We need our own automatic slack adjuster for heavy trucks with S-cam drum brakes: the lever between the air chamber and the brake camshaft, which takes up lining wear by itself. Fleets buy them as replacements and we'd build about 60,000 a year. The arm is 6 in (152.4 mm), camshaft centre to push-rod pin. It goes on a 1.625 in camshaft with 37 splines, 24/48 pitch, and onto a 5/8-18 push rod. Axles differ too much for us to supply brackets, so nothing may be fixed to the axle. Keep it within 60 mm along the camshaft and 2.8 kg.

The chamber is a type 30 with 64 mm of stroke and at least 140 N of return force. An ordinary stop is about 4 kN at the push rod, for the life of the truck, and parking is about 7.5 kN. It must also take 25,000 lb-in (2,825 N m) on the camshaft as a proof load without breaking. At 90 psi the brake itself stretches by some 24 mm of stroke; that isn't wear and mustn't be taken up, or the shoes drag. Stroke at 90 psi has to stay under the 51 mm legal limit, and each correction should be 3 mm of stroke or less. It lives in salt, slush and brake dust, and gets greased with the rest of the truck. A fitter must be able to back it off on the vehicle with ordinary hand tools.

Aim for 30 dollars to build. We're a brake-parts maker. Our hobber cuts straight teeth only, so any other gear tooth is cut gap by gap on an indexing head. Assembly is by hand with bench presses, so no fiddling with parts nobody can see.

The designer's answer:

## What the brake asks of the lever

| Case | Push rod | Camshaft torque |
|---|---|---|
| Ordinary stop, for life | 4 kN | 610 N m |
| Parking | 7.5 kN | 1,140 N m |
| Proof load | 18.5 kN | 2,825 N m |

The adjuster has to tell wear from 24 mm of stretch without a fixed point on the axle. It must correct in steps of 3 mm or less, and only 140 N of chamber return force is certain.

## Holding the torque and still adjusting finely

| Question | Option | Verdict |
|---|---|---|
| Arm to camshaft | Toothed clutch | 3 mm of stroke is 1.13°, or 319 teeth; on a 55 mm circle their pitch is 0.54 mm. Too fine for this torque |
| | **Worm and wheel** | Fine steps from coarse teeth |
| Worm | Two starts | Lead angle 12.4°, beyond the thread's friction angle; only rubbing at the worm's end and crests would hold it |
| | **One start** | 6.3°, against a friction angle of 6.6° on 30° flanks at a coefficient of 0.1; rubbing at the worm's end and crests must add the margin, to be shown on a greased, shaken rig before release |
| Wheel | Straight teeth, separate bearings | Hobbed cheaply, but touches the worm almost at a point, and needs bearings beside the teeth, which lengthen a hub held to 60 mm |
| | **Throated, with two full rims** | Teeth wrap the worm; the rims are the bearing |
| Sensing | Control arm fixed to the axle | Needs a bracket |
| | **Link from the clevis** | The push rod's direction is the reference |
| One-way drive | Roller clutch | Turns at any lift, so a small error in the free gap tightens the brake |
| | **Helical ratchet** | Ignores any lift under one tooth |

The wheel has 20 teeth of module 2.75, so its pitch radius is 27.5 mm. The force along the worm is 2,825 / 0.0275 = 103 kN. A 70 mm pitch circle would cut that to 81 kN, but the hub would grow by 15 mm, and mass is already over its limit.

## Keeping 103 kN inside the hub

The worm's inner end bears on a shoulder in the housing. The thread breaks through that end and leaves an estimated 370 mm² of contact: 103,000 / 370 = 278 MPa, against about 320 MPa proof stress for the iron.

The 30° flanks push worm and wheel apart with 103 × tan 30° = 59 kN. The worm's crests run in the 30 mm bore with 0.08 mm clearance and bear there; the wheel's rims bear in the 62 mm pocket. The rims also take the force along the worm, together √(103² + 59²) = 119 kN besides the push rod's own force; the pressure on them is still to be worked out.

The left-hand thread also pushes the wheel along the camshaft, towards the pocket's solid floor. The open side can therefore be closed by a thin pressed retainer.

The wheel is 3.55 mm thick between the root of its gaps and the groove in its bore. The gaps have 1 mm root radii and the worm's thread 1.5 mm. On the camshaft splines, 28 mm long, the pressure is about 90 MPa.

The arm is 16 mm thick. Where it meets the barrel's web it is about 42 mm deep and carries 1,350 N m: 1,350,000 / (16 × 42² / 6) = 287 MPa.

## Telling wear from stretch

A second pin in the clevis, 35 mm from the main one, draws a rod and piston out by 0.22 mm per millimetre of stroke.

1. The piston crosses a free gap of 3.7 mm, about 17 mm of stroke.
2. It meets a snap ring and lifts a sleeve along splines on the worm.
3. The sleeve's buttress teeth push a spring-loaded pawl aside. One tooth is 3.5 mm, so the first click comes at 32 mm of stroke, or about 40 mm with all the play in pins and ratchet.
4. On release the piston recrosses the gap, then pushes the sleeve home. The pawl holds the steep flanks, so the sleeve turns and takes the worm with it.

With 36 starts, a click turns the worm 10° and the wheel 0.5°: 152.4 × 0.5° in radians = 1.33 mm of stroke.

Turning on release matters. With 40 N m left on the camshaft, I estimate 9 N m at the worm, 950 N on the sleeve and 950 × 0.22 = 210 N at the push rod. At an ordinary stop's 610 N m it would need fifteen times as much.

## Backing off on the vehicle

The worm ends in a 7.9 mm square for a 5/16 in spanner. A button outside the housing lifts the pawl. The teeth are 0.8 mm deep and the pawl can lift 1.3 mm, against 14 to 17 N of spring.

## Keeping salt out and grease moving

Rubber face seals press on both ends of the wheel. A shaft seal closes the worm bore, a boot with a rolling fold the rod, and a copper ring and O-ring the pawl. Grease enters the pocket. Two holes through the wheel feed the splines, and a sloping passage leads to the sleeve's foot.

## Pieces, materials and what each process wants

| Piece | Material | Process | Effect on shape |
|---|---|---|---|
| Housing | Ductile iron | Sand cast, bored, painted | Parting in the arm's middle plane; draft; cored hub |
| Gear | 16MnCr5 | Forged, turned, broached, gashed on the indexing head, case-hardened, roots shot-peened, ground | Through bore |
| Worm | 42CrMo4 | Turned, thread chased, splines hobbed, hardened, thread root shot-peened, ground | Run-out after the thread |
| Sleeve | 16MnCr5 | Turned, teeth chased, broached, case-hardened, ground | Piston bore wider than the splines |
| Piston | Sintered steel | Pressed, cross-drilled | Slot along the pressing direction |
| Pawl | 16MnCr5 | Metal injection moulded, case-hardened | Teeth, key and hole in one pull |
| Rod | C45 | Cold formed, milled, drilled | Both holes in one jig |
| Clevis | C45 | Drop forged, machined, hardened, zinc plated | Draft, round edges |
| Bushing | 100Cr6 | Turned from tube, hardened, ground | Lead-ins |
| Clevis pins | 23MnB4 | Cold headed, drilled, hardened | Plain shanks |
| Pull stem, cap | C10C | Cold headed, zinc plated | Small heads |
| Retainer, ferrule | DC01 | Blanked, drawn, pierced | One thickness |
| Face seals; boot | NBR; CR | Moulded | Boot bonded to its ferrule |
| Pawl spring | Spring steel | Coiled | Closed ends |

Bought: circlip, piston ring, worm seal, O-ring, copper ring, dowel, cotters and grease fitting, all standard.

The 30 dollar aim decides several of these. A moulded pawl avoids milling slanted teeth and a key. The piston is sintered, and the retainer is pressed instead of a turned cover with screws.

## Building it by hand

1. Press the bushing into the arm.
2. Lay in the lower seal, gear and upper seal; press in the retainer.
3. Wind the worm in past the gear. Its splines measure 12.8 mm over the tips and pass the 13 mm nose bore. Fit circlip and seal.
4. Pin rod to piston, put them in the sleeve, fit the piston ring, and slide the sleeve onto the worm.
5. Draw the boot over the rod and press in its ferrule.
6. Build cap, copper ring, stem, O-ring, spring and pawl as a unit. The pawl's keyway runs out through the cap's thread to the boss's face, so the key is started in plain sight before the cap is screwed in.
7. Fit the grease fitting, clevis, pins and cotters; grease.

## Check against the brief

| Target | Verdict |
|---|---|
| Arm, spline, push rod | Met: 152.4 mm, 37 teeth, 5/8-18 |
| Nothing on the axle | Met |
| 60 mm along the camshaft | Met: 51 mm |
| 2.8 kg | Missed: estimated 3.1 kg. Arm and hub have no strength to spare; will the buyer accept it? |
| 64 mm of stroke | Met: the linkage is laid out for 76 mm |
| 24 mm of stretch not taken up | Met as drawn: first click at 32 mm or later. To be tested with the shorter teeth below, whose first click at 26 mm can leave the shoes as little as 26 − 24 = 2 mm of free stroke |
| Steps of 3 mm or less | Met in normal wear: 1.33 mm a click. Missed near the full 64 mm of stroke, where up to three clicks, 4 mm, can come at once. Sleeve and pawl need 84 starts: the full stroke draws the piston out 14.7 mm and lifts the sleeve 14.7 − 3.7 = 11 mm, five of the shorter teeth below, and five clicks are then 5 × 1.33 × 36 / 84 = 2.85 mm |
| 140 N return force | To be tested: the turn needs an estimated 210 N, so the shoe springs must help; the 40 N m itself pushes the arm back with 40 / 0.1524 = 262 N |
| Under 51 mm at 90 psi | Missed in one case, by estimates still to be tested: about 49 mm where parking is the hardest regular application, about 56 mm after light stops alone, until three or four full applications take it up. Sleeve and pawl need 2.2 mm teeth: clicks come 1.3 / 0.22 = 6 mm sooner, the first at 26, still past the stretch. But 84 starts lengthen the teeth's lead from 126 to 185 mm, so the 2.7° that the sleeve can turn back, in its splines and with the pawl in its bore, costs 2.7 / 360 × 59 = 0.44 mm more lift, or 2 mm of stroke, and 56 becomes only 52. Halving that play saves 1.35 / 360 × 185 = 0.69 mm of lift, or 3 mm of stroke, and makes it 49. The closer fits and the teeth's strength must be worked out, and both the 49 mm and free-running shoes shown by test |
| 2,825 N m proof | To be tested: little margin |
| Ordinary stops for life | To be tested: gear and worm roots lie near their fatigue limit |
| Salt, slush, greasing | To be tested. The rod, clevis pins and worm's square are only blackened and the retainer is bare steel, which is little protection against salt; all need a zinc coating |
| Hand tools | Met: a spanner and something to pry with |
| Assembly by hand, no fiddling out of sight | To be tried: the sleeve meets the worm's splines 89 − 55.5 = 33.5 mm inside the barrel. Turning the worm by its square should let them slip together; if it doesn't, the spline ends must be pointed |
| 60,000 a year | Not shown: that is 60,000 × 20 = 1.2 million gear gaps, cut one by one. The time per gap, the number of indexing heads and their cost must be worked out |
| 30 dollars | Not costed; served by the moulded pawl, sintered piston, pressed retainer and standard bought parts |

The weak spots come from holding the hub small. At full proof load the flanks bed in by an estimated 0.1 mm, and the worm's root and parts of the housing yield locally. Parking and full applications have a finite life at the tooth roots. A broken tooth costs that wheel its brake, so both roots are shot-peened, and must outlast a truck's parkings and full applications on a rig. If they crack, the 70 mm pitch circle must come, with its bigger hub. Cutting 20 gaps one by one also makes the gear slow to produce.

The model that follows has neither the finer ratchet, nor its closer fits, nor the added zinc coatings. All three hold up its release, and so do the worm's self-holding and the roots until they are proved on the rig, the rims until their pressure is worked out, and the weight until the buyer accepts it.

design.py (build123d, millimetres) builds the pieces and their assembly, and ends with product, the parts list, where each made piece names the folder of its shop programs. Its other words: bodies: what moves as one, the first standing still; joins: how the copies of a body hold; joints: a tree, each at 0 in the pose drawn; holds_by: the pair that keeps a setting, or hand, or load; flexible: thin and springy; stops: copies that meet at the end of a range; loops: pins that close a linkage; couples: gears, screws, belts and cables; followers: pushed along until they touch; springs: their two ends; order: each copy with the way it comes from, and how far; show: about six seconds of the product at work; stands: false if it is held, hung or bolted down; mounted: what a wall, door or bench holds; bends: pressed aside as the other moves; part_of: the larger machine; yearly: how many are made in a year; spec: the ratings, loads, sizes and flows of such a product; lead: screwed in along its way.

FILE: design.py
"""Automatic slack adjuster, stroke-sensing, for a truck's S-cam drum brake."""
from math import acos, asin, cos, degrees, pi, radians, sin, sqrt, tan

from build123d import *


# Housing: x along the worm, z along the camshaft, the parting at z = 0
MID = 26  # the parting above the floor
HUB_R, HUB_Y, HUB_HALF, DRAFT, EDGE_R = 44.5, -3.5, 22, 2, 2
BACK_Y, BACK_R, END_SLANT = 59, 21, 11
FOOT_D = 62  # boss on the underside
ARM_LENGTH, ARM_ANGLE, ARM_HALF, ARM_END_R, ARM_DRAFT, ARM_EDGE_R = 152.4, 182.7, 8, 15.5, 5, 3
ARM_ROOT, SPARE_AT, SPARE_D = (-10, -45.5), 101.6, 9.5
NOTCH, NOTCH_R, BLEND_R = (-78, 18), 5.8, 8
WORM_Y, BARREL_R, COLLAR_R, MOUTH_X = 40, 16.7, 17.7, -89
PAWL_X, BOSS_R, BOSS_END, RIB_R, RIB_OUT = -45.5, 10, 28, 4.5, 9.5
SEAM_OUT, SEAM_HALF = 0.5, 1.2  # the ridge at the parting
NIPPLE_ANGLE, NIPPLE_SEAT, NIPPLE_THREAD, NIPPLE_PITCH, NIPPLE_IN = -51, 47, 10.24, 0.941, 6.7  # 1/8-27 NPT at its gauge plane, in a straight 1/8-27 NPSC port

# Bores of the housing
RETAINER_D, RETAINER_SEAT, POCKET_D, POCKET_FLOOR = 68, 16.5, 62, -18.1
SEAL_D, SEAL_SEAT, SHAFT_HOLE, PLAY, LEAD_IN = 52.4, 23.8, 42.5, 0.08, 0.5
WORM_BORE, SHOULDER_X, NOSE_BORE, FLOOR_X, SLEEVE_BORE = 30, -20, 13, -28, 24
PASSAGE_D, PASSAGE_ANGLE, PASSAGE_SLOPE, PASSAGE_END = 3.5, 138, 20, 42  # takes grease from the gear's throat to the sleeve's foot
SNAP_X, SNAP_T, SNAP_GROOVE_D, SNAP_GROOVE_W = 23.5, 1.2, 31.4, 1.3  # DIN 472, 30
WORM_SEAL_X, WORM_SEAL_T, ENTRY_D, ENTRY_X = SNAP_X + SNAP_T, 7, 32, 33.5  # the seal enters by a 60 degree cone and bottoms on the snap ring
FERRULE_D, FERRULE_DEPTH, MOUTH_CHAMFER = 28, 7.5, 1
BUSH_D, BUSH_BORE, NIPPLE_DRILL, NIPPLE_TAPPED = 16, 12.8, 9, 9
PAWL_BORE, KEY_D, KEY_AT = 9, 3.4, 5.2  # the keyway runs out through the thread, so the key is in before the cap starts
CAP_THREAD, CAP_PITCH, CAP_IN = 12, 1, 9
CAP_TAPPED, CAP_DRILLED, DRILL_POINT = CAP_IN + 1.5 * CAP_PITCH, CAP_IN + 3 * CAP_PITCH, 140

# Worm, left-handed
MODULE, GEAR_TEETH, PRESSURE_ANGLE, WORM_ROOT_D, CREST, WORM_FILLET = 2.75, 20, 30, 21.2, 1.3, 1.5
WORM_D, WORM_LEAD = WORM_BORE - PLAY, pi * MODULE  # the crests bear on the bore, behind the mesh
WORM_GAP = WORM_LEAD - CREST - (WORM_D - WORM_ROOT_D) * tan(radians(PRESSURE_ANGLE))  # at the thread's root
THREAD_END, COLLAR_X, COLLAR_END, TAIL_D, TAIL_END = 9.5, 17.5, SNAP_X - 0.2, 14, 33
DRIVE_MODULE, DRIVE_TEETH, DRIVE_ANGLE, DRIVE_FROM, DRIVE_TO, NECK_D = 0.8, 14, 25, -55.5, -37.5, 9
DRIVE_D, DRIVE_MINOR, DRIVE_CHAMFER = DRIVE_MODULE * (DRIVE_TEETH + 2), 10.4, 1.5

# Gear: a throated wheel whose two full rims run in the pocket
GEAR_D, GEAR_HALF, GEAR_TOP, THROAT_R, GEAR_ROOT_R = POCKET_D - PLAY, 18, 20.6, 11, 24.4
GAP_R, GAP_ROOT, GAP_FILLET, GAP_SKEW = 16, 2.2, 1, 2.4  # the flanks wrap the worm, and are set off up and down to follow its lead
FLANK_FOOT, FLANK_R, FLANK_FROM, FLANK_TO = (24.8, 0.85), 11.5, 22, 62  # a flank is an arc, between two slopes
GROOVE_W, GREASE_D, GREASE_Z, GREASE_ANGLES = 2, 1.5, 11, (0, 180)  # the holes lie where the gaps run out and the rim is thick

# What the vehicle and the fitter meet
SPLINE_TEETH, SPLINE_MAJOR, SPLINE_MINOR, SPLINE_HALF = 37, 41.5, 38.2, 16  # camshaft 1.625 in, 24/48 pitch
PUSH_ROD, PUSH_ROD_PITCH = 15.875, 1.411  # 5/8-18 UNF
WORM_END, SQUARE = 40.5, 7.9  # 5/16 in spanner

# Sleeve and piston, from the sleeve's foot outward
SLEEVE_D, SLEEVE_WAIST, SLEEVE_L, PISTON_SEAT, PISTON_BORE, SLEEVE_CHAMFER = SLEEVE_BORE - 0.1, 21.8, 50, 28, 16, 0.8
RATCHET_FROM, RATCHET_TO, LAND_FROM = 3.5, 24, 31  # teeth and land bear in the bore; grease runs round the foot
STARTS, TOOTH_PITCH, TOOTH_DEPTH, TOOTH_ROOT, RAMP_ANGLE = 36, 3.5, 0.8, 1.5, 60
TOOTH_RAMP = TOOTH_DEPTH * tan(radians(RAMP_ANGLE))
PISTON_D, PISTON_L, PISTON_SLOT, SLOT_R = 15.75, 14.5, (10.5, 5.3), 0.8
ROLLER_AT, ROLLER_D, ROLLER_L, ROLLER_HOLE = 10, 4, 14, 4.05
FREE_GAP = 3.7  # with the play of pins and ratchet it spans the brake's stretch, so that the worm is turned only once the shoes are free
CLIP_WIRE, CLIP_GROOVE_D, CLIP_GROOVE_W = 1.6, 17.6, 1.7  # DIN 7993 B, 16
CLIP_AT = PISTON_SEAT + PISTON_L + FREE_GAP

# Pawl unit, outward from the worm's axis
PAWL_D, PAWL_L, PAWL_LIFT, PAWL_CHAMFER, STEM_D, STEM_TIGHT, STEM_IN, STEM_DEPTH = 8.75, 10, 1.3, 0.4, 5, 0.1, 6, 6.5
PAWL_TIP, CAP_AF, CAP_HEAD, CAP_BORE, CAP_FLOOR, STEM_HOLE = SLEEVE_D / 2 - TOOTH_DEPTH, 17, 4, 7.2, 4.5, 5.1
O_RING_BORE, O_RING_CORD, O_RING_GROOVE, O_RING_AT = 3.5, 1, 1.4, 4  # on the stem, under its button
GASKET_D, GASKET_T = 18, 1.5
CAP_SEAT, PAWL_BACK = BOSS_END + GASKET_T, PAWL_TIP + PAWL_L
CAP_SHANK = CAP_IN + GASKET_T
PAWL_HEAD = CAP_SEAT - CAP_SHANK - PAWL_LIFT - PAWL_TIP
SPRING_D, SPRING_WIRE, SPRING_COILS, SPRING_FREE = 6.8, 0.7, 4, 13
SPRING_L = CAP_SEAT + CAP_HEAD - CAP_FLOOR - PAWL_BACK
BUTTON_D, BUTTON_T, BUTTON_GAP = 10, 1.6, 1
STEM_L = STEM_IN + SPRING_L + CAP_FLOOR + BUTTON_GAP

# Clevis, y from the large pin to the small one, and its pins
CLEVIS_ANGLE, PIN_SPACING, SWING = 77.5, 35, 29
FORK_HALF, FORK_GAP, FORK_W, TIP_R, FORGE_DRAFT = 15, 17.5, 13.5, 7, 5
SOCKET_AF, SOCKET_END, THROAT = 26.5, -46.5, -27
LARGE_HOLE, LARGE_D, LARGE_L, LARGE_AF, LARGE_HEAD, LARGE_COTTER = 12.75, 12.65, 38, 15, 4, 3.2
SMALL_HOLE, SMALL_D, SMALL_L, SMALL_HEAD_D, SMALL_HEAD, SMALL_COTTER = 6.5, 6.3, 36, 9.5, 4.5, 2.5
DIMPLE_D, DIMPLE = 7, 0.3
LARGE_COTTER_AT, SMALL_COTTER_AT = (2 * FORK_HALF + 0.2 + d / 2 for d in (LARGE_COTTER, SMALL_COTTER))  # under the heads

# Rod, from the roller pin outward
ROD_D, ROD_SLIM, ROD_SHOULDER, ROD_PAST = 10.5, 8.5, 42.5, 7
TONGUE_T, TONGUE_L, TONGUE_PAST, ROD_GROOVE_D, ROD_GROOVE = 5, 9, 5, 7.5, (44, 48)

# Boot, ferrule and retainer
BOOT_LEAN, BOOT_WALL, BOOT_L, BOOT_R = 10.5, 1, 25, 13
FOLD_WALL, FOLD_GAP, FOLD_FROM, SLEEVE_ROOM = 0.8, 2.1, 32, 4  # the rolling fold, along the rod, and room for the lifted sleeve
FERRULE_T, FLANGE_D, FERRULE_L, FERRULE_BORE = 0.8, 36, 7, 24.4
RETAINER_T, RIM_D, RIM_TOP, RIM_BORE = 1.2, 55, 25, 44
SEAL_H, SEAL_HEEL, LIP_D = 6.6, 2.2, 48
BUSH_TIGHT, RETAINER_TIGHT, FERRULE_TIGHT = 0.06, 0.1, 0.1  # press fits, on the diameter


def polar(r, angle):
    return Vector(r * cos(radians(angle)), r * sin(radians(angle)))


def piston_at(swing):
    """How far the piston is drawn out, with the clevis turned by swing."""
    pin = LARGE_PIN + polar(PIN_SPACING, CLEVIS_ANGLE + swing)
    return ROLLER.X - pin.X - sqrt(ROD_L**2 - (WORM_Y - pin.Y) ** 2)


LARGE_PIN = polar(ARM_LENGTH, ARM_ANGLE)
SMALL_PIN, ROLLER = LARGE_PIN + polar(PIN_SPACING, CLEVIS_ANGLE), Vector(FLOOR_X - PISTON_SEAT - ROLLER_AT, WORM_Y)
ROD_L, ROD_WAY = (SMALL_PIN - ROLLER).length, (SMALL_PIN - ROLLER).normalized()
PISTON_TRAVEL = piston_at(SWING)
WORM_PLANE = Plane((0, WORM_Y, 0), x_dir=(0, 1, 0), z_dir=(1, 0, 0))
MOUTH_PLANE = Plane((MOUTH_X, WORM_Y, 0), x_dir=(0, -1, 0), z_dir=(-1, 0, 0))
PAWL_PLANE = Plane((PAWL_X, WORM_Y, 0), x_dir=(1, 0, 0), z_dir=(0, 1, 0))
NIPPLE_PLANE = Plane((0, 0, 0), x_dir=polar(1, NIPPLE_ANGLE + 90), z_dir=polar(1, NIPPLE_ANGLE))
PASSAGE_PLANE = Plane(polar(PASSAGE_END, PASSAGE_ANGLE), z_dir=polar(-1, PASSAGE_ANGLE) + (0, 0, tan(radians(PASSAGE_SLOPE))))
ROD_PLANE = Plane(ROLLER, x_dir=Vector(0, 0, 1).cross(ROD_WAY), z_dir=ROD_WAY)


def turned(points, rounds=()):
    """A body of revolution about z from (radius, z) corners; rounds: (corner's number, radius)."""
    with BuildPart() as body:
        with BuildSketch(Plane.XZ) as section:
            Polygon(*points, align=None)
            for corner, radius in rounds:
                fillet(section.vertices().sort_by_distance((*points[corner], 0))[0], radius)
        revolve(axis=Axis.Z)
    return body.part


def bar(d, z0, z1, at=Plane.XY):
    """A cylinder along the z of a plane."""
    return Solid.make_cylinder(d / 2, z1 - z0, at.offset(z0))


def ring(bore, d, height):
    return turned([(bore / 2, 0), (d / 2, 0), (d / 2, height), (bore / 2, height)])


def toothed(teeth, tooth):
    """A face with equal teeth; tooth: its edges, each by two or three (radius, angle) points."""
    with BuildSketch() as wheel:
        with BuildLine():
            for k in range(teeth):
                for edge in tooth:
                    (Line if len(edge) == 2 else ThreePointArc)(*[polar(r, a + k * 360 / teeth) for r, a in edge])
        make_face()
    return wheel.face()


def involute(pitch_d, teeth, extra, root, tip):
    """A face with involute teeth, the first on +x; extra: their thickness over half a pitch."""
    base = pitch_d / 2 * cos(radians(DRIVE_ANGLE))
    roll = lambda r: tan(a := acos(min(base / r, 1))) - a
    down = [(r, degrees(pi / 2 / teeth + extra / pitch_d + roll(pitch_d / 2) - roll(r))) for r in (tip, pitch_d / 2, root)]
    up = [(r, -a) for r, a in down[::-1]]
    return toothed(teeth, [up, [up[2], (tip, 0), down[0]], down, [down[2], (root, 180 / teeth), (root, 360 / teeth + up[0][1])]])


def spline_hole(teeth, minor, major, wide, narrow):
    """The corners of a broached spline, whose gaps are wide at the minor diameter and narrow at the major."""
    flank = [(minor / 2, degrees(wide / minor)), (major / 2, degrees(narrow / major))]
    return [polar(r, k * 360 / teeth + a) for k in range(teeth) for r, a in [(r, -a) for r, a in flank] + flank[::-1]]


CAM_SPLINE = spline_hole(SPLINE_TEETH, SPLINE_MINOR, SPLINE_MAJOR, 2.35, 0.5)
DRIVE_SPLINE = spline_hole(DRIVE_TEETH, DRIVE_MINOR, DRIVE_D + 0.3, 1.6, 0.58)


def housing_casting():
    """The housing's outside: hub, arm, barrel and pawl boss."""
    touch = Vector(0, HUB_Y) + polar(HUB_R, END_SLANT)
    with BuildPart() as hub:
        with BuildSketch():
            with BuildLine():
                Polyline(touch, (touch.X - (BACK_Y - touch.Y) * tan(radians(END_SLANT)), BACK_Y), (-HUB_R, BACK_Y), (-HUB_R, HUB_Y))
                ThreePointArc((-HUB_R, HUB_Y), (0, HUB_Y - HUB_R), touch)
            make_face()
        extrude(amount=HUB_HALF, taper=DRAFT)
        fillet(hub.edges().group_by(Axis.Z)[-1].sort_by(Axis.Y)[-1], BACK_R)
        fillet(hub.edges().group_by(Axis.Z)[-1].sort_by(Axis.Y)[0], EDGE_R)
        mirror(about=Plane.XY)
    with BuildPart() as arm:
        with BuildSketch():
            with BuildLine():
                end = CenterArc(LARGE_PIN, ARM_END_R, 93, 174)
                front = TangentArc(end @ 1, ARM_ROOT, tangent=end % 1)
                Line(PolarLine(end @ 0, 130, direction=-(end % 0)) @ 1, ARM_ROOT)
            make_face()
        extrude(amount=ARM_HALF, taper=ARM_DRAFT)
        fillet(arm.edges().group_by(Axis.Z)[-1].sort_by(Axis.X)[0], ARM_EDGE_R)
        mirror(about=Plane.XY)
    with BuildPart() as web:  # blends the barrel into the arm
        centre = Vector(-sqrt((BARREL_R + BLEND_R) ** 2 - (ARM_HALF + BLEND_R) ** 2), ARM_HALF + BLEND_R)
        with BuildSketch(WORM_PLANE.offset(NOTCH[0])):
            Polygon((-36, 0), (0, 0), centre * (BARREL_R / (BARREL_R + BLEND_R)), (centre.X, ARM_HALF), (-36, ARM_HALF), align=None)
            with Locations(centre):
                Circle(BLEND_R, mode=Mode.SUBTRACT)
        extrude(amount=HUB_R)
        flare = NOTCH_R + ARM_HALF * tan(radians(ARM_DRAFT))
        add(Pos(NOTCH) * turned([(0, 0), (NOTCH_R, 0), (flare, ARM_HALF - 1.3), (flare + 13, ARM_HALF + 4), (0, ARM_HALF + 4)], [(2, ARM_EDGE_R)]), mode=Mode.SUBTRACT)
        mirror(about=Plane.XY)
    with BuildPart() as casting:
        add([hub.part, arm.part, web.part])
        add(MOUTH_PLANE * turned([(0, 0), (COLLAR_R, 0), (COLLAR_R, -6), (BARREL_R, -9.5), (BARREL_R, -55), (0, -55)], [(2, 4), (3, 6)]))
        add(PAWL_PLANE * turned([(0, 5), (BOSS_R + 1, 5), (BOSS_R, BOSS_END), (0, BOSS_END)]))
        fillet([casting.edges().sort_by_distance((-HUB_R, 8, z))[0] for z in (ARM_HALF, -ARM_HALF)], ARM_EDGE_R)
        add(Pos(-RIB_OUT, 0) * (PAWL_PLANE * turned([(0, 8), (RIB_R + 5, 8), (RIB_R + 5, 14), (RIB_R + 0.4, 21), (RIB_R, BOSS_END - 0.3), (0, BOSS_END - 0.3)], [(3, 8), (4, 0.5)])))  # backs the pawl's keyway
        for edge in (front, Edge.make_circle(HUB_R, Plane((0, HUB_Y, 0)), 180, 360 + END_SLANT)):  # parting seam
            with BuildSketch(Plane(edge @ 0, x_dir=(0, 0, 1), z_dir=edge % 0)):
                Polygon((0, SEAM_OUT), (SEAM_HALF, -SEAM_OUT), (-SEAM_HALF, -SEAM_OUT), align=None)
            sweep(path=edge)
        add(turned([(0, -MID), (FOOT_D / 2 - 1, -MID), (FOOT_D / 2 + 1, -0.2 - HUB_HALF), (FOOT_D / 2 + 7, 0.5 - HUB_HALF), (0, 0.5 - HUB_HALF)], [(1, EDGE_R), (2, ARM_EDGE_R)]))
    return casting.part


def make_housing():
    with BuildPart() as housing:
        add(housing_casting())
        for d, floor in ((RETAINER_D, RETAINER_SEAT), (POCKET_D, POCKET_FLOOR), (SEAL_D, -SEAL_SEAT), (SHAFT_HOLE, -MID)):
            add(bar(d, floor, MID), mode=Mode.SUBTRACT)
        with Locations((0, 0, HUB_HALF)):
            CounterSinkHole(RETAINER_D / 2, RETAINER_D / 2 + LEAD_IN, 2 * LEAD_IN, 90)
        for d, x0, x1 in ((WORM_BORE, SHOULDER_X, WORM_END), (ENTRY_D, ENTRY_X, HUB_R), (SNAP_GROOVE_D, SNAP_X, SNAP_X + SNAP_GROOVE_W), (NOSE_BORE, FLOOR_X, SHOULDER_X), (SLEEVE_BORE, MOUTH_X, FLOOR_X)):
            add(bar(d, x0, x1, WORM_PLANE), mode=Mode.SUBTRACT)
        with Locations(WORM_PLANE.offset(ENTRY_X)):
            CounterSinkHole(WORM_BORE / 2, ENTRY_D / 2, WORM_SEAL_T, 60)
        with Locations(MOUTH_PLANE):
            CounterSinkHole(FERRULE_D / 2, FERRULE_D / 2 + MOUTH_CHAMFER, FERRULE_DEPTH, 90)
        with Locations(PAWL_PLANE.offset(BOSS_END - CAP_DRILLED)):  # a cone leads the pawl into its guide
            CounterSinkHole(PAWL_BORE / 2, (CAP_THREAD - CAP_PITCH) / 2, BOSS_END - CAP_DRILLED, DRILL_POINT)
        add(bar(CAP_THREAD, BOSS_END - CAP_TAPPED, BOSS_END, PAWL_PLANE), mode=Mode.SUBTRACT)
        add([Pos(-KEY_AT, 0) * bar(KEY_D, 0, BOSS_END, PAWL_PLANE), bar(PASSAGE_D, -PASSAGE_D, PASSAGE_END / 2, PASSAGE_PLANE)], mode=Mode.SUBTRACT)
        add(bar(NIPPLE_THREAD, NIPPLE_SEAT - NIPPLE_TAPPED, NIPPLE_SEAT + 2, NIPPLE_PLANE), mode=Mode.SUBTRACT)
        add(bar(NIPPLE_DRILL, 0, NIPPLE_SEAT, NIPPLE_PLANE), mode=Mode.SUBTRACT)
        with Locations(LARGE_PIN):
            Hole(BUSH_D / 2)
        with Locations(polar(SPARE_AT, ARM_ANGLE)):
            Hole(SPARE_D / 2)
    return housing.part


def make_bushing():
    r, bore, h = (BUSH_D + BUSH_TIGHT) / 2, BUSH_BORE / 2, ARM_HALF
    return turned([(bore, -h), (r - 0.4, -h), (r, 1 - h), (r, h - 1), (r - 0.4, h), (bore, h)])


def flank(slope):
    """Where a flank of the gear has this slope: the centre of its curve round the worm, outward and across the gap."""
    return Vector(FLANK_FOOT) + (GAP_R, 0) + polar(FLANK_R, slope - 90) - polar(FLANK_R, FLANK_FROM - 90)

def make_gear():
    r, bore, mouth, recess = GEAR_D / 2, SPLINE_MINOR / 2 - 0.1, SPLINE_MAJOR / 2 + 0.1, LIP_D / 2 + 0.3
    inside = [(mouth + 0.4, GEAR_HALF), (mouth, GEAR_HALF - 0.4), (mouth, SPLINE_HALF), (bore, SPLINE_HALF - 1), (bore, GROOVE_W / 2), (mouth, GROOVE_W / 2)]
    outside = [(r - 0.5, -GEAR_HALF), (r, 0.5 - GEAR_HALF), (r, GEAR_TOP - 0.5), (r - 0.5, GEAR_TOP), (recess, GEAR_TOP), (recess, GEAR_HALF)]
    with BuildPart() as root:  # one rounded section, carried along the floor of the gap
        with BuildLine(Plane.XZ.shift_origin((GEAR_ROOT_R + GAP_R, 0, 0))) as floor:
            lower, upper = CenterArc((0, -GAP_SKEW), GAP_R, 240, -60), CenterArc((0, GAP_SKEW), GAP_R, 180, -60)
            Line(lower @ 1, upper @ 0)
        with BuildSketch(Plane(floor.edges().sort_by(Axis.Z)[0] @ 0)):
            RectangleRounded(GAP_R, GAP_ROOT, GAP_FILLET, align=(Align.MIN, Align.CENTER))
        sweep(path=floor.wire(), normal=(0, 0, 1))
    with BuildPart() as gap:
        for slope in range(FLANK_FROM, FLANK_TO + 1, 10):
            with BuildSketch(Plane(flank(slope) - (0, 0, GAP_SKEW), x_dir=(1, 0, 0), z_dir=(0, 1, 0))):
                Circle(GAP_R)
        add([Rot(180, 0, 0) * loft(), root.part])
    with BuildPart() as gear:
        add(turned(inside + [(x, -z) for x, z in inside[::-1]] + outside, [(-1, 0.8)]))
        Torus(WORM_Y, THROAT_R, mode=Mode.SUBTRACT)
        with PolarLocations(0, GEAR_TEETH):
            add(gap.part, mode=Mode.SUBTRACT)
        with BuildSketch():
            Polygon(*CAM_SPLINE, align=None)
        extrude(amount=GEAR_HALF, both=True, mode=Mode.SUBTRACT)
        add([Rot(0, 0, angle) * Pos(0, 0, GREASE_Z) * bar(GREASE_D, 0, GEAR_D, Plane.YZ) for angle in GREASE_ANGLES], mode=Mode.SUBTRACT)  # feed the splines
    return gear.part


def make_face_seal():
    """Its heel, at z = 0, lies in the retainer's raised ring or the housing's seat; its lip presses on the gear's end."""
    bore, r, lip = RIM_BORE / 2 - 0.2, SEAL_D / 2, LIP_D / 2
    return turned([(bore, 0), (r, 0), (r - 0.1, SEAL_HEEL), (lip, SEAL_HEEL), (lip - 0.1, SEAL_H - 2.5), (bore + 1.7, SEAL_H), (bore + 0.1, SEAL_H)], [(1, 0.9), (3, 0.5), (4, 1), (5, 0.4), (6, 0.4)])

def retainer_form(t, stock=0):
    """All that lies under the retainer's top (t = 0), or under its underside (t = its thickness)."""
    r, rim = (RETAINER_D + RETAINER_TIGHT + stock) / 2 - t, RIM_D / 2 - t
    return turned([(0, RETAINER_SEAT), (r, RETAINER_SEAT), (r, HUB_HALF - t), (rim + 0.8, HUB_HALF - t), (rim, RIM_TOP - t), (0, RIM_TOP - t)], [(2, 2 - t), (3, 0.9 + t), (4, 2.1 - t)])


def make_retainer():
    with BuildPart() as retainer:
        add(retainer_form(0))
        add(retainer_form(RETAINER_T), mode=Mode.SUBTRACT)
        add(bar(RIM_BORE, 0, MID), mode=Mode.SUBTRACT)
    return retainer.part


def make_worm():
    """Its z is the housing's x."""
    nose, collar, core, tail = (NOSE_BORE - PLAY) / 2, WORM_D / 2, WORM_ROOT_D / 2 - 0.2, TAIL_D / 2
    top = WORM_GAP / 2 + ((WORM_D - WORM_ROOT_D) / 2 + 0.5) * tan(radians(PRESSURE_ANGLE))
    with BuildPart() as groove:
        with BuildSketch(Plane.XZ) as section:
            Polygon((WORM_ROOT_D / 2, -WORM_GAP / 2), (WORM_D / 2 + 0.5, -top), (WORM_D / 2 + 0.5, top), (WORM_ROOT_D / 2, WORM_GAP / 2), align=None)
            fillet(section.vertices().group_by(Axis.X)[0], WORM_FILLET)
        sweep(path=Edge.make_helix(WORM_LEAD, WORM_LEAD, WORM_D / 2, lefthand=True), is_frenet=True)
    with BuildPart() as worm:
        add(Rot(0, 0, 90) * bar(WORM_D, SHOULDER_X, THREAD_END))
        for k in range(-3, 2):
            add(Pos(0, 0, k * WORM_LEAD) * groove.part, mode=Mode.SUBTRACT)
        add(turned([(0, DRIVE_TO), (NECK_D / 2, DRIVE_TO), (NECK_D / 2, FLOOR_X + 0.5), (nose, FLOOR_X + 0.5), (nose, SHOULDER_X), (0, SHOULDER_X)]))
        add(turned([(0, THREAD_END), (core, THREAD_END), (core, COLLAR_X), (collar, COLLAR_X), (collar, COLLAR_END), (tail, COLLAR_END), (tail, TAIL_END - 1), (tail - 0.5, TAIL_END), (0, TAIL_END)]))
        with BuildSketch(Plane.XY.offset(DRIVE_FROM)):
            add(involute(DRIVE_MODULE * DRIVE_TEETH, DRIVE_TEETH, -0.1, DRIVE_MODULE * (DRIVE_TEETH / 2 - 1.25), DRIVE_D / 2))
        extrude(amount=DRIVE_TO - DRIVE_FROM)
        add(turned([(DRIVE_D / 2 - DRIVE_CHAMFER, DRIVE_FROM), (DRIVE_D, DRIVE_FROM), (DRIVE_D, DRIVE_FROM + DRIVE_CHAMFER + DRIVE_D / 2)]), mode=Mode.SUBTRACT)  # leads the sleeve on
        with BuildSketch(Plane.XY.offset(TAIL_END)):
            Rectangle(SQUARE, SQUARE)
        extrude(amount=WORM_END - TAIL_END)
    return worm.part


def make_snap_ring():
    with BuildPart() as snap:
        with BuildSketch():
            Circle(SNAP_GROOVE_D / 2)
            with Locations((0.5, 0)):
                Circle(SNAP_GROOVE_D / 2 - 2.4, mode=Mode.SUBTRACT)
            with Locations(polar(WORM_BORE / 2 - 2.3, 23), polar(WORM_BORE / 2 - 2.3, -23)):
                Circle(2.4)
                Circle(1, mode=Mode.SUBTRACT)
            Polygon((0, 0), polar(20, -14), polar(20, 14), align=None, mode=Mode.SUBTRACT)
        extrude(amount=SNAP_T)
    return snap.part


def make_worm_seal():
    r, lip = WORM_BORE / 2, TAIL_D / 2
    return turned([(lip + 0.8, 0), (r, 0), (r, WORM_SEAL_T), (r - 1.5, WORM_SEAL_T), (r - 1.5, 1.8), (lip + 2.2, 1.8), (lip + 2.2, 6), (lip + 0.4, 6), (lip - 0.3, 4.8), (lip + 0.8, 2.5)])


def make_sleeve():
    """Its foot lies at z = 0. The steep flanks face +z, so it must turn when it is pushed home past the pawl."""
    lead, tip, root = STARTS * TOOTH_PITCH, SLEEVE_D / 2, SLEEVE_D / 2 - TOOTH_DEPTH
    length = RATCHET_TO - RATCHET_FROM
    turn = lambda z: -360 * (z + RATCHET_TO + PAWL_X - FLOOR_X) / lead  # a steep flank faces the pawl's middle
    spans = [(root, root, 0, TOOTH_ROOT), (root, tip, TOOTH_ROOT, TOOTH_ROOT + TOOTH_RAMP), (tip, tip, TOOTH_ROOT + TOOTH_RAMP, TOOTH_PITCH)]
    tooth = [[(r0, turn(a)), ((r0 + r1) / 2, turn((a + b) / 2)), (r1, turn(b))] for r0, r1, a, b in spans] + [[(tip, turn(TOOTH_PITCH)), (root, turn(TOOTH_PITCH))]]
    with BuildPart() as sleeve:
        add(Solid.extrude_linear_with_rotation(Pos(0, 0, -RATCHET_TO) * toothed(STARTS, tooth), (0, 0, 0), (0, 0, length), 360 * length / lead))
        add([bar(SLEEVE_WAIST, -LAND_FROM, 0), bar(SLEEVE_D, -SLEEVE_L, -LAND_FROM)])
        add(bar(CLIP_GROOVE_D, -CLIP_AT - CLIP_GROOVE_W, -CLIP_AT), mode=Mode.SUBTRACT)
        with Locations(Plane.YX.offset(SLEEVE_L)):
            CounterSinkHole(PISTON_BORE / 2, PISTON_BORE / 2 + SLEEVE_CHAMFER, SLEEVE_L - PISTON_SEAT, 90)
        with BuildSketch():
            Polygon(*DRIVE_SPLINE, align=None)
        extrude(amount=-PISTON_SEAT, mode=Mode.SUBTRACT)
    return sleeve.part


def make_piston():
    with BuildPart() as piston:
        with BuildSketch():
            Circle(PISTON_D / 2)
            RectangleRounded(*PISTON_SLOT, SLOT_R, mode=Mode.SUBTRACT)
        extrude(amount=PISTON_L)
        with Locations(Plane.XZ.shift_origin((0, 0, ROLLER_AT))):
            Hole(ROLLER_HOLE / 2)
    return piston.part


def make_piston_ring():
    with BuildPart() as clip:
        with BuildSketch(Plane.XZ):
            with Locations((PISTON_BORE / 2, CLIP_WIRE / 2)):
                Circle(CLIP_WIRE / 2)
        revolve(axis=Axis.Z, revolution_arc=335)
    return clip.part


def make_roller():
    r = ROLLER_D / 2
    return turned([(0, 0), (r - 0.4, 0), (r, 0.4), (r, ROLLER_L - 0.4), (r - 0.4, ROLLER_L), (0, ROLLER_L)])


def rod_profile():
    slim, r, end = ROD_SLIM / 2, ROD_D / 2, ROD_L + ROD_PAST
    return [(0, -TONGUE_PAST), (slim - 1.5, -TONGUE_PAST), (slim, 1.5 - TONGUE_PAST), (slim, ROD_SHOULDER - 2), (r, ROD_SHOULDER), (r, end - 1), (r - 1, end), (0, end)]


def make_rod():
    with BuildPart() as rod:
        add(turned(rod_profile()))
        add(Pos(0, 0, ROD_GROOVE[0]) * ring(ROD_GROOVE_D, ROD_D, ROD_GROOVE[1] - ROD_GROOVE[0]), mode=Mode.SUBTRACT)
        with Locations(*[(0, side * (TONGUE_T + ROD_D) / 2, TONGUE_L) for side in (1, -1)]):
            Box(ROD_D, ROD_D, ROD_L, align=(Align.CENTER, Align.CENTER, Align.MAX), mode=Mode.SUBTRACT)
        for z, d in ((0, ROLLER_D + 0.1), (ROD_L, SMALL_HOLE)):
            with Locations(Plane.XZ.shift_origin((0, 0, z))):
                Hole(d / 2)
    return rod.part


def ferrule_form(t):
    """All that lies in and over the ferrule (t = 0), or in and over its outside (t = its thickness)."""
    r, floor, top = (FERRULE_D + FERRULE_TIGHT) / 2 - FERRULE_T + t, FERRULE_T - FERRULE_L - t, FERRULE_T - t
    return turned([(0, floor), (r, floor), (r, top), (FLANGE_D, top), (FLANGE_D, 2 * BOOT_L), (0, 2 * BOOT_L)], [(1, FERRULE_T + t), (2, 2 * FERRULE_T - t)])


def make_ferrule():
    with BuildPart() as ferrule:
        add(ring(FERRULE_BORE, FLANGE_D, 2 * FERRULE_L).moved(Pos(0, 0, -FERRULE_L - 1)))
        add(ferrule_form(FERRULE_T), mode=Mode.INTERSECT)
        add(ferrule_form(0), mode=Mode.SUBTRACT)
    return ferrule.part


def boot_forms():
    """The boot's cup, which leans after the rod; the room in it; and the hollows of the fold and its neck.
    The fold runs down into the cup, turns, and comes back up the rod, which draws it out as it rolls."""
    r, w, f, (a, b) = BOOT_R, BOOT_WALL, FOLD_WALL, ROD_GROOVE
    lean, along = Rot(0, BOOT_LEAN, 0), MOUTH_PLANE.location.inverse() * ROD_PLANE.location
    cup = turned([(0, -10), (r + 2.6, -10), (r + 2.6, 3), (r + 1.4, 6), (r + 1.1, 15.5), (r + 0.2, 17), (r, BOOT_L), (0, BOOT_L)], [(3, 6), (4, 1), (6, 3.5)])
    room = turned([(0, -3), (r - w, -3), (r - w, BOOT_L - w), (0, BOOT_L - w)], [(2, 3.5 - w)])
    grip, slim, collar, end = ROD_GROOVE_D / 2 - 0.35, ROD_SLIM / 2 + 0.05, ROD_D / 2 + 0.05, b + 10
    wall = slim + f + FOLD_GAP
    fold = turned([(slim, end), (slim, FOLD_FROM), (wall + f, FOLD_FROM), (wall + f, end)], [(1, FOLD_GAP / 2 + f - 0.1), (2, FOLD_GAP / 2 + f - 0.1)])
    hollow = turned([(0, a + 0.1), (0, end), (wall, end), (wall, FOLD_FROM + f), (slim + f, FOLD_FROM + f), (slim + f, ROD_SHOULDER - 2.2), (collar + f, ROD_SHOULDER - 0.2), (collar + f, b - 0.1), (grip, b - 0.1), (grip, a + 0.1)],
                    [(3, FOLD_GAP / 2 - 0.1), (4, FOLD_GAP / 2 - 0.1), (7, 1)])
    bore = turned([(0, FOLD_FROM), (slim, FOLD_FROM), (slim, ROD_SHOULDER - 2), (collar, ROD_SHOULDER), (collar, a + 0.1), (0, a + 0.1)])
    bead = turned([(0, a + 0.1), (collar, a + 0.1), (collar, end), (0, end)])
    return lean * cup, lean * room + bar(FERRULE_BORE, -FERRULE_L, SLEEVE_ROOM) - along * (fold + bead) + along * bore, along * hollow


def make_boot():
    cup, room, hollow = boot_forms()
    with BuildPart() as boot:
        add(cup)
        add(ferrule_form(0), mode=Mode.INTERSECT)
        add([room, hollow], mode=Mode.SUBTRACT)
    return boot.part


def make_pawl():
    """Its tooth tips lie at z = 0, and slant as the sleeve's teeth do."""
    deep, slant = TOOTH_DEPTH + 0.05, STARTS * TOOTH_PITCH / pi / (SLEEVE_D - TOOTH_DEPTH)
    r, tail, c = PAWL_D / 2, CAP_BORE / 2 - 0.12, PAWL_CHAMFER
    with BuildPart() as pawl:
        add(turned([(0, 0), (r - c, 0), (r, c), (r, PAWL_HEAD), (tail, PAWL_HEAD), (tail, PAWL_L), (0, PAWL_L)]))  # its tail runs in the cap
        with BuildSketch(Plane.XZ.offset(-PAWL_D)):
            with Locations(*[(k * TOOTH_PITCH - slant * PAWL_D, 0) for k in range(-3, 4)]):
                Polygon((TOOTH_ROOT - 0.2 - TOOTH_PITCH, 0), (0.15, 0), (0.15, deep), (TOOTH_ROOT + TOOTH_RAMP - 0.12 - TOOTH_PITCH, deep), align=None)
        extrude(amount=5 * PAWL_D, dir=Vector(slant, -1, 0).normalized(), mode=Mode.SUBTRACT)
        key = KEY_D / 2 - 0.12
        add(Pos(-KEY_AT, 0) * turned([(0, deep + 0.3), (key - c, deep + 0.3), (key, deep + 0.3 + c), (key, PAWL_HEAD), (0, PAWL_HEAD)]))
        add(bar(STEM_D - STEM_TIGHT, PAWL_L - STEM_DEPTH, PAWL_L), mode=Mode.SUBTRACT)
    return pawl.part


def make_stem():
    r = STEM_D / 2
    with BuildPart() as stem:
        add(turned([(0, -STEM_L), (r - 0.4, -STEM_L), (r, 0.6 - STEM_L), (r, 0), (BUTTON_D / 2, 0), (BUTTON_D / 2, BUTTON_T), (0, BUTTON_T)], [(3, 0.3), (4, 0.4), (5, 0.8)]))
        add(Pos(0, 0, -O_RING_AT - O_RING_GROOVE / 2) * ring(O_RING_BORE, BUTTON_D, O_RING_GROOVE), mode=Mode.SUBTRACT)
    return stem.part


def hexagon_head(af, height):
    """A hexagon head on z = 0, its top corners chamfered."""
    with BuildPart() as head:
        with BuildSketch():
            RegularPolygon(af / 2, 6, major_radius=False)
        extrude(amount=height)
        add(turned([(0, 0), (af * 0.6, 0), (af * 0.6, height - af * 0.05), (af * 0.49, height), (0, height)]), mode=Mode.INTERSECT)
    return head.part


def make_cap():
    with BuildPart() as cap:
        add([hexagon_head(CAP_AF, CAP_HEAD), bar(CAP_THREAD, -CAP_SHANK, 0)])
        add(bar(CAP_BORE, -CAP_SHANK, CAP_HEAD - CAP_FLOOR), mode=Mode.SUBTRACT)
        with Locations((0, 0, CAP_HEAD)):
            CounterSinkHole(STEM_HOLE / 2, STEM_HOLE / 2 + LEAD_IN, CAP_FLOOR, 90)
    return cap.part


def leg_outline(inset=0):
    lean = degrees(asin((FORK_W - TIP_R) / PIN_SPACING))
    big, small, tip = FORK_W - inset, TIP_R - inset, Vector(0, PIN_SPACING)
    with BuildSketch() as outline:
        with BuildLine():
            rear = ThreePointArc(polar(big, 180 - lean), (0, -big), polar(big, lean))
            front = ThreePointArc(tip + polar(small, lean), tip + (0, small), tip + polar(small, 180 - lean))
            Line(rear @ 1, front @ 0)
            Line(front @ 1, rear @ 0)
        make_face()
    return outline.face()


def clevis_forging():
    """The clevis before its slot and holes are cut; the dies part at x = 0."""
    both = lambda half: half + [(y, -z) for y, z in half[::-1]]
    with BuildPart() as bow:
        with BuildSketch(Plane.YZ) as side:
            Polygon(*both([(-2, FORK_HALF - 0.4), (-13, FORK_HALF - 0.4), (-28, 21), (-35, 8)]), align=None)
            fillet(side.vertices().group_by(Axis.X)[1], 8)
            fillet(side.vertices().group_by(Axis.X)[0], 8)
            fillet(side.vertices().group_by(Axis.X)[-2], 5)
        extrude(amount=FORK_W - 0.7, taper=FORGE_DRAFT)
        fillet(bow.edges().group_by(Axis.X)[-1].sort_by(Axis.Y)[0], 4.5)
        mirror(about=Plane.YZ)
    with BuildPart() as throat:
        with BuildSketch(Plane.YZ) as side:
            Polygon(*both([(50, FORK_GAP / 2 - 1.7), (-11, FORK_GAP / 2 - 1.7), (THROAT, 14)]), align=None)
            fillet(side.vertices().group_by(Axis.X)[0], 4.5)
            fillet(side.vertices().group_by(Axis.X)[-2], 8)
        extrude(amount=FORK_W + 1, taper=-FORGE_DRAFT)
        mirror(about=Plane.YZ)
    with BuildPart() as forging:
        extrude(leg_outline(), FORK_HALF, both=True)
        fillet(forging.edges().filter_by(Plane.XY), EDGE_R)
        add(bow.part)
        with BuildSketch(Plane.XZ.offset(-SOCKET_END)) as socket:
            RegularPolygon(SOCKET_AF / 2, 6, major_radius=False, rotation=30)
            fillet(socket.vertices(), 6)
        extrude(amount=SOCKET_END - THROAT - 2)
        add(throat.part, mode=Mode.SUBTRACT)
    return forging.part


def make_clevis():
    with BuildPart() as clevis:
        add(clevis_forging())
        with Locations((0, PIN_SPACING - 5)):
            Box(3 * FORK_W, 100, FORK_GAP, mode=Mode.SUBTRACT)
        for y, d in ((0, LARGE_HOLE), (PIN_SPACING, SMALL_HOLE)):
            with Locations((0, y)):
                Hole(d / 2)
        with Locations(Plane.XZ.offset(-SOCKET_END)):
            CounterSinkHole(PUSH_ROD / 2, PUSH_ROD / 2 + 0.8, THROAT - SOCKET_END + 3, 90)
    return clevis.part


def clevis_pin(head, d, length, cotter, cotter_at):
    with BuildPart() as pin:
        add([head, turned([(0, 0), (0, -length), (d / 2 - 0.8, -length), (d / 2, 1.4 - length), (d / 2, 0)])])
        with Locations(Plane.YZ.shift_origin((0, 0, -cotter_at))):
            Hole(cotter / 2)
    return pin.part


def make_large_pin():
    return clevis_pin(hexagon_head(LARGE_AF, LARGE_HEAD) - bar(DIMPLE_D, LARGE_HEAD - DIMPLE, LARGE_HEAD), LARGE_D, LARGE_L, LARGE_COTTER, LARGE_COTTER_AT)


def make_small_pin():
    r = SMALL_HEAD_D / 2
    return clevis_pin(turned([(0, 0), (r, 0), (r, SMALL_HEAD), (0, SMALL_HEAD)], [(1, 0.6), (2, 1.5)]), SMALL_D, SMALL_L, SMALL_COTTER, SMALL_COTTER_AT)


def make_cotter(d, length, pin_d):
    """It lies along x through the pin at the origin, its legs spread."""
    w, eye = 0.42 * d, -pin_d / 2 - 0.9 * d
    with BuildPart() as cotter:
        with BuildSketch():
            knee, tip = Vector(pin_d / 2 + 0.1, 0.02), polar(length - pin_d, 17)
            Polygon((eye, 0.02), knee, knee + tip, knee + tip + (0, w), knee + (0, w), (eye, 0.02 + w), align=None)
            mirror(about=Plane.XZ)
            with Locations((eye, 0)):
                Circle(0.9 * d)
                Circle(0.9 * d - w, mode=Mode.SUBTRACT)
        extrude(amount=d / 4, both=True)
    return cotter.part

def make_nipple():
    """A 90 degree grease fitting; z = 0 at the hub's rim."""
    elbow = Plane.YZ.shift_origin((0, 0, 13.5))
    with BuildPart() as nipple:
        add([bar(NIPPLE_THREAD, -NIPPLE_IN, 3), Pos(0, 0, 3) * hexagon_head(11.1, 4.2), bar(8.6, 7, 11), elbow.offset(6) * hexagon_head(7, 2.6)])
        with Locations(elbow.origin):
            Sphere(5.4)
        add(elbow * turned([(0, 0), (3.3, 0), (3.3, 7), (2.5, 8.4), (2.5, 9.4), (3.4, 11.2), (2.2, 13.2), (0, 13.2)], [(4, 1), (5, 1.5)]))
        add([bar(4, -NIPPLE_IN, 14.5), bar(2, 0, 14, elbow)], mode=Mode.SUBTRACT)
    return nipple.part


def at(point, z=0):
    return [point.X, point.Y, MID + z]


def pawl_at(y, z=MID):
    return [PAWL_X, WORM_Y + y, z]


OUT, IN, UP, SIDE, INWARD = [-1, 0, 0], [1, 0, 0], [0, 0, 1], [0, 1, 0], [0, -1, 0]
CLICK, REST_SWING, CLICK_SWING, WORN_SWING = 360 / STARTS, 6.3, 12.1, 15  # the sleeve starts to lift; is one tooth out; is past it
BLACK, ZINC = "blackened steel", "#c9cc94 zinc steel"
product = {
    "name": "Automatic slack adjuster",
    "yearly": 60000,
    "part_of": "S-cam drum brake",
    "stands": False,
    "pieces": {
        "Housing": {"folder": "housing", "material": "ductile iron", "finish": "#2e2e33 paint", "threads": [{"male": False, "d": CAP_THREAD, "pitch": CAP_PITCH, "from": pawl_at(BOSS_END, 0), "to": pawl_at(BOSS_END - CAP_TAPPED, 0)}]},
        "Bushing": {"folder": "bushing", "material": "bearing steel 100Cr6", "finish": "steel"},
        "Gear": {"folder": "gear", "material": "case-hardening steel 16MnCr5", "finish": BLACK},
        "Face seal": {"folder": "face_seal", "material": "rubber NBR", "finish": "black rubber"},
        "Retainer": {"folder": "retainer", "material": "steel DC01", "finish": "#565a66 steel"},
        "Worm": {"folder": "worm", "material": "alloy steel 42CrMo4", "finish": BLACK},
        "Snap ring": {"bought": "internal circlip DIN 472 30x1.2", "material": "spring steel", "finish": BLACK, "flexible": True},
        "Worm seal": {"bought": "shaft seal DIN 3760 14x30x7 NBR", "material": "rubber NBR", "finish": "black rubber"},
        "Sleeve": {"folder": "sleeve", "material": "case-hardening steel 16MnCr5", "finish": "steel"},
        "Piston": {"folder": "piston", "material": "sintered steel", "finish": "steel"},
        "Roller": {"bought": f"hardened dowel pin ISO 8734 {ROLLER_D}x{ROLLER_L}", "material": "bearing steel 100Cr6", "finish": "steel"},
        "Piston ring": {"bought": "internal round-wire snap ring DIN 7993 B 16", "material": "spring steel", "finish": "steel", "flexible": True},
        "Rod": {"folder": "rod", "material": "steel C45", "finish": BLACK},
        "Ferrule": {"folder": "ferrule", "material": "steel DC01", "finish": "zinc steel"},
        "Boot": {"folder": "boot", "material": "rubber CR", "finish": "black rubber"},
        "Pawl": {"folder": "pawl", "material": "case-hardening steel 16MnCr5", "finish": "steel"},
        "Pawl spring": {"folder": "pawl_spring", "material": "spring steel", "finish": "steel"},
        "Pull stem": {"folder": "pull_stem", "material": "cold-heading steel C10C", "finish": ZINC},
        "Cap": {"folder": "cap", "material": "cold-heading steel C10C", "finish": ZINC, "threads": [{"male": True, "d": CAP_THREAD, "pitch": CAP_PITCH, "from": [0, 0, 0], "to": [0, 0, -CAP_SHANK]}]},
        "Stem seal": {"bought": f"ORING {O_RING_BORE}x{O_RING_CORD}", "material": "rubber NBR", "finish": "black rubber"},
        "Gasket": {"bought": "copper sealing ring DIN 7603 A12x18x1.5", "material": "copper", "finish": "copper"},
        "Clevis": {"folder": "clevis", "material": "steel C45", "finish": ZINC},
        "Large pin": {"folder": "large_pin", "material": "bolt steel 23MnB4", "finish": BLACK},
        "Small pin": {"folder": "small_pin", "material": "bolt steel 23MnB4", "finish": BLACK},

        "Large cotter": {"bought": "split cotter pin ISO 1234 3.2x20", "material": "mild steel S235", "finish": "zinc steel", "flexible": True},  # its legs are spread for good after fitting
        "Small cotter": {"bought": "split cotter pin ISO 1234 2.5x16", "material": "mild steel S235", "finish": "zinc steel", "flexible": True},  # its legs are spread for good after fitting
        "Grease fitting": {"bought": "grease fitting 1/8-27 NPT, 90 degree, with ball check", "material": "mild steel S235", "finish": ZINC, "threads": [{"male": True, "d": NIPPLE_THREAD, "pitch": NIPPLE_PITCH, "from": [0, 0, 3], "to": [0, 0, -NIPPLE_IN]}]},
    },
    "bodies": {
        "housing": ["Housing-1"],
        "gear": ["Gear-1"],
        "worm": ["Worm-1"],
        "sleeve": ["Sleeve-1", "Piston ring-1"],
        "piston": ["Piston-1", "Roller-1"],
        "rod": ["Rod-1"],
        "clevis": ["Clevis-1", "Small pin-1", "Small cotter-1"],
        "pin": ["Large pin-1", "Large cotter-1"],
        "pawl": ["Pawl-1", "Pull stem-1", "Stem seal-1"],
    },
    "joins": [
        ["Bushing-1", "Housing-1", "press"], ["Retainer-1", "Housing-1", "press"],
        ["Worm seal-1", "Housing-1", "press"], ["Ferrule-1", "Housing-1", "press"], ["Boot-1", "Ferrule-1", "overmould"],
        ["Snap ring-1", "Housing-1", "snap"], ["Piston ring-1", "Sleeve-1", "snap"], ["Pull stem-1", "Pawl-1", "press"],
    ],
    "joints": [
        {"name": "stroke", "type": "hinge", "on": "housing", "moves": "clevis", "at": at(LARGE_PIN), "axis": UP, "range": [0, SWING], "holds_by": "load"},  # on the vehicle the housing swings, and the chamber ends the stroke
        {"name": "pin", "type": "hinge", "on": "clevis", "moves": "pin", "at": at(LARGE_PIN), "axis": UP},  # the small pin and the roller float in their holes too
        {"name": "rod", "type": "hinge", "on": "clevis", "moves": "rod", "at": at(SMALL_PIN), "axis": UP},
        {"name": "piston", "type": "slide", "on": "housing", "moves": "piston", "at": at(ROLLER), "axis": OUT, "range": [0, PISTON_TRAVEL]},
        {"name": "worm", "type": "hinge", "on": "housing", "moves": "worm", "at": at(WORM_PLANE.origin), "axis": IN, "holds_by": ["Pawl-1", "Sleeve-1"]},  # under brake load its own friction holds it
        {"name": "gear", "type": "hinge", "on": "housing", "moves": "gear", "at": [0, 0, MID], "axis": UP},
        {"name": "sleeve", "type": "slide", "on": "worm", "moves": "sleeve", "at": at(ROLLER), "axis": OUT, "range": [0, PISTON_TRAVEL - FREE_GAP]},
        {"name": "pawl", "type": "slide", "on": "housing", "moves": "pawl", "at": pawl_at(PAWL_TIP), "axis": SIDE, "range": [0, PAWL_LIFT]},
    ],
    "loops": [{"between": ["rod", "piston"], "at": at(ROLLER), "axis": UP}],
    "couples": [{"follows": "gear", "drive": "worm", "ratio": -1 / GEAR_TEETH, "between": ["Gear-1", "Worm-1"]}],
    "followers": [
        {"joint": "sleeve", "between": ["Piston ring-1", "Piston-1"], "toward": -1},  # on the return it waits until the piston has crossed the free gap and pushes it home
        {"joint": "pawl", "between": ["Pawl-1", "Sleeve-1"], "toward": -1},
    ],
    "stops": [{"joint": "pawl", "at": PAWL_LIFT, "between": ["Pawl-1", "Cap-1"]}, {"joint": "sleeve", "at": 0, "between": ["Sleeve-1", "Housing-1"]}],
    "springs": [{"copy": "Pawl spring-1", "from": ["pawl", pawl_at(PAWL_BACK)], "to": ["housing", pawl_at(PAWL_BACK + SPRING_L)]}],
    "bends": [["Boot-1", "Rod-1"]],  # its neck rides in the rod's groove and its fold rolls
    "order": [
        {"put": ["Housing-1"]},
        {"put": ["Bushing-1"], "from": UP, "travel": 20},
        {"put": ["Face seal-1"], "from": UP, "travel": 50},
        {"put": ["Gear-1"], "from": UP, "travel": 45},
        {"put": ["Face seal-2"], "from": UP, "travel": 10},
        {"put": ["Retainer-1"], "from": UP, "travel": 10},
        {"put": ["Worm-1"], "from": IN, "travel": 100, "lead": -WORM_LEAD, "at": at(WORM_PLANE.origin)},
        {"put": ["Snap ring-1"], "from": IN, "travel": 25},
        {"put": ["Worm seal-1"], "from": IN, "travel": 20},
        {"group": "plunger", "steps": [{"put": ["Piston-1"]}, {"put": ["Rod-1"], "from": OUT, "travel": 15}, {"put": ["Roller-1"], "from": UP, "travel": 20}]},
        {"group": "actuator", "steps": [{"put": ["Sleeve-1"]}, {"put": ["@plunger"], "from": OUT, "travel": 30}, {"put": ["Piston ring-1"], "path": [[-8, 0, 0], list(ROD_WAY * 75)]}]},
        {"put": ["@actuator"], "from": OUT, "travel": 70},
        {"group": "boot", "steps": [{"put": ["Ferrule-1"]}, {"put": ["Boot-1"], "from": OUT, "travel": 10}]},  # they leave the mould as one
        {"put": ["@boot"], "path": [[-7, 0, 0], list(ROD_WAY * 70)]},
        {"group": "stem", "steps": [{"put": ["Pull stem-1"]}, {"put": ["Stem seal-1"], "from": INWARD, "travel": 18}]},
        {"group": "pawl unit", "steps": [{"put": ["Cap-1"]}, {"put": ["Gasket-1"], "from": INWARD, "travel": 12}, {"put": ["@stem"], "from": SIDE, "travel": 25}, {"put": ["Pawl spring-1"], "from": INWARD, "travel": 22}, {"put": ["Pawl-1"], "from": INWARD, "travel": 10}]},
        {"put": ["@pawl unit"], "from": SIDE, "travel": 25},
        {"put": ["Grease fitting-1"], "from": list(NIPPLE_PLANE.z_dir), "travel": 10},
        {"put": ["Clevis-1"], "from": OUT, "travel": 40},
        {"put": ["Large pin-1", "Small pin-1"], "from": UP, "travel": 42},
        {"put": ["Large cotter-1"], "from": list(polar(1, 202)), "travel": 30},
        {"put": ["Small cotter-1"], "from": list(polar(1, 207)), "travel": 20},
    ],
    "show": [
        *[step for k in (1, 2) for step in (
            {"move": {"stroke": WORN_SWING}, "seconds": 0.8},
            {"move": {"stroke": CLICK_SWING}, "seconds": 0.2},
            {"move": {"stroke": REST_SWING, "worm": k * CLICK}, "seconds": 0.6, "steady": True},
            {"move": {"stroke": 0}, "seconds": 0.4},
        )],
        {"move": {"worm": 360}, "seconds": 2.2},
    ],
    "mounted": ["Gear-1"],
    "spec": {
        "mates": [["Clevis-1", "5/8-18"]],
        "loads": [{"on": "Clevis-1", "newtons": 18500, "way": list(polar(1, CLEVIS_ANGLE))}],  # 2,825 N m on the camshaft
        "work": [{"drive": "stroke", "by": "fluid", "out": "piston", "travel": 17.5}],
    },
}

if __name__ == "__main__":
    home = Pos(0, 0, MID)
    on_worm = lambda x: home * WORM_PLANE.offset(x).location
    on_pawl = lambda y: home * PAWL_PLANE.offset(y).location
    large, small = home * Pos(LARGE_PIN) * Rot(0, 0, 22), home * Pos(SMALL_PIN) * Rot(0, 0, 27)
    seal = make_face_seal()
    assembly = Compound(children=[
        home * make_housing(),  # Housing-1
        large * make_bushing(),  # Bushing-1
        home * make_gear(),  # Gear-1
        home * Pos(0, 0, -SEAL_SEAT) * seal,  # Face seal-1
        home * Pos(0, 0, SEAL_SEAT) * Rot(180, 0, 0) * seal,  # Face seal-2
        home * make_retainer(),  # Retainer-1
        on_worm(0) * make_worm(),  # Worm-1
        on_worm(SNAP_X) * make_snap_ring(),  # Snap ring-1
        on_worm(WORM_SEAL_X) * make_worm_seal(),  # Worm seal-1
        on_worm(FLOOR_X) * make_sleeve(),  # Sleeve-1
        on_worm(FLOOR_X - PISTON_SEAT) * Rot(180, 0, 0) * make_piston(),  # Piston-1
        home * Pos(ROLLER) * Pos(0, 0, -ROLLER_L / 2) * make_roller(),  # Roller-1
        on_worm(FLOOR_X - CLIP_AT - CLIP_WIRE) * make_piston_ring(),  # Piston ring-1
        home * ROD_PLANE.location * make_rod(),  # Rod-1
        home * MOUTH_PLANE.location * make_ferrule(),  # Ferrule-1
        home * MOUTH_PLANE.location * make_boot(),  # Boot-1
        on_pawl(PAWL_TIP) * make_pawl(),  # Pawl-1
        on_pawl(PAWL_BACK) * ring(SPRING_D - 2 * SPRING_WIRE, SPRING_D, SPRING_L),  # Pawl spring-1
        on_pawl(CAP_SEAT + CAP_HEAD + BUTTON_GAP) * make_stem(),  # Pull stem-1
        on_pawl(CAP_SEAT + CAP_HEAD + BUTTON_GAP - O_RING_AT) * Torus((O_RING_BORE + O_RING_CORD) / 2, O_RING_CORD / 2),  # Stem seal-1
        on_pawl(CAP_SEAT) * make_cap(),  # Cap-1
        on_pawl(BOSS_END) * ring(CAP_THREAD + 0.2, GASKET_D, GASKET_T),  # Gasket-1
        home * Pos(LARGE_PIN) * Rot(0, 0, CLEVIS_ANGLE - 90) * make_clevis(),  # Clevis-1
        large * Pos(0, 0, FORK_HALF) * make_large_pin(),  # Large pin-1
        small * Pos(0, 0, FORK_HALF) * make_small_pin(),  # Small pin-1
        large * Pos(0, 0, FORK_HALF - LARGE_COTTER_AT) * make_cotter(LARGE_COTTER, 20, LARGE_D),  # Large cotter-1
        small * Pos(0, 0, FORK_HALF - SMALL_COTTER_AT) * make_cotter(SMALL_COTTER, 16, SMALL_D),  # Small cotter-1
        home * NIPPLE_PLANE.offset(NIPPLE_SEAT).location * make_nipple(),  # Grease fitting-1
    ])
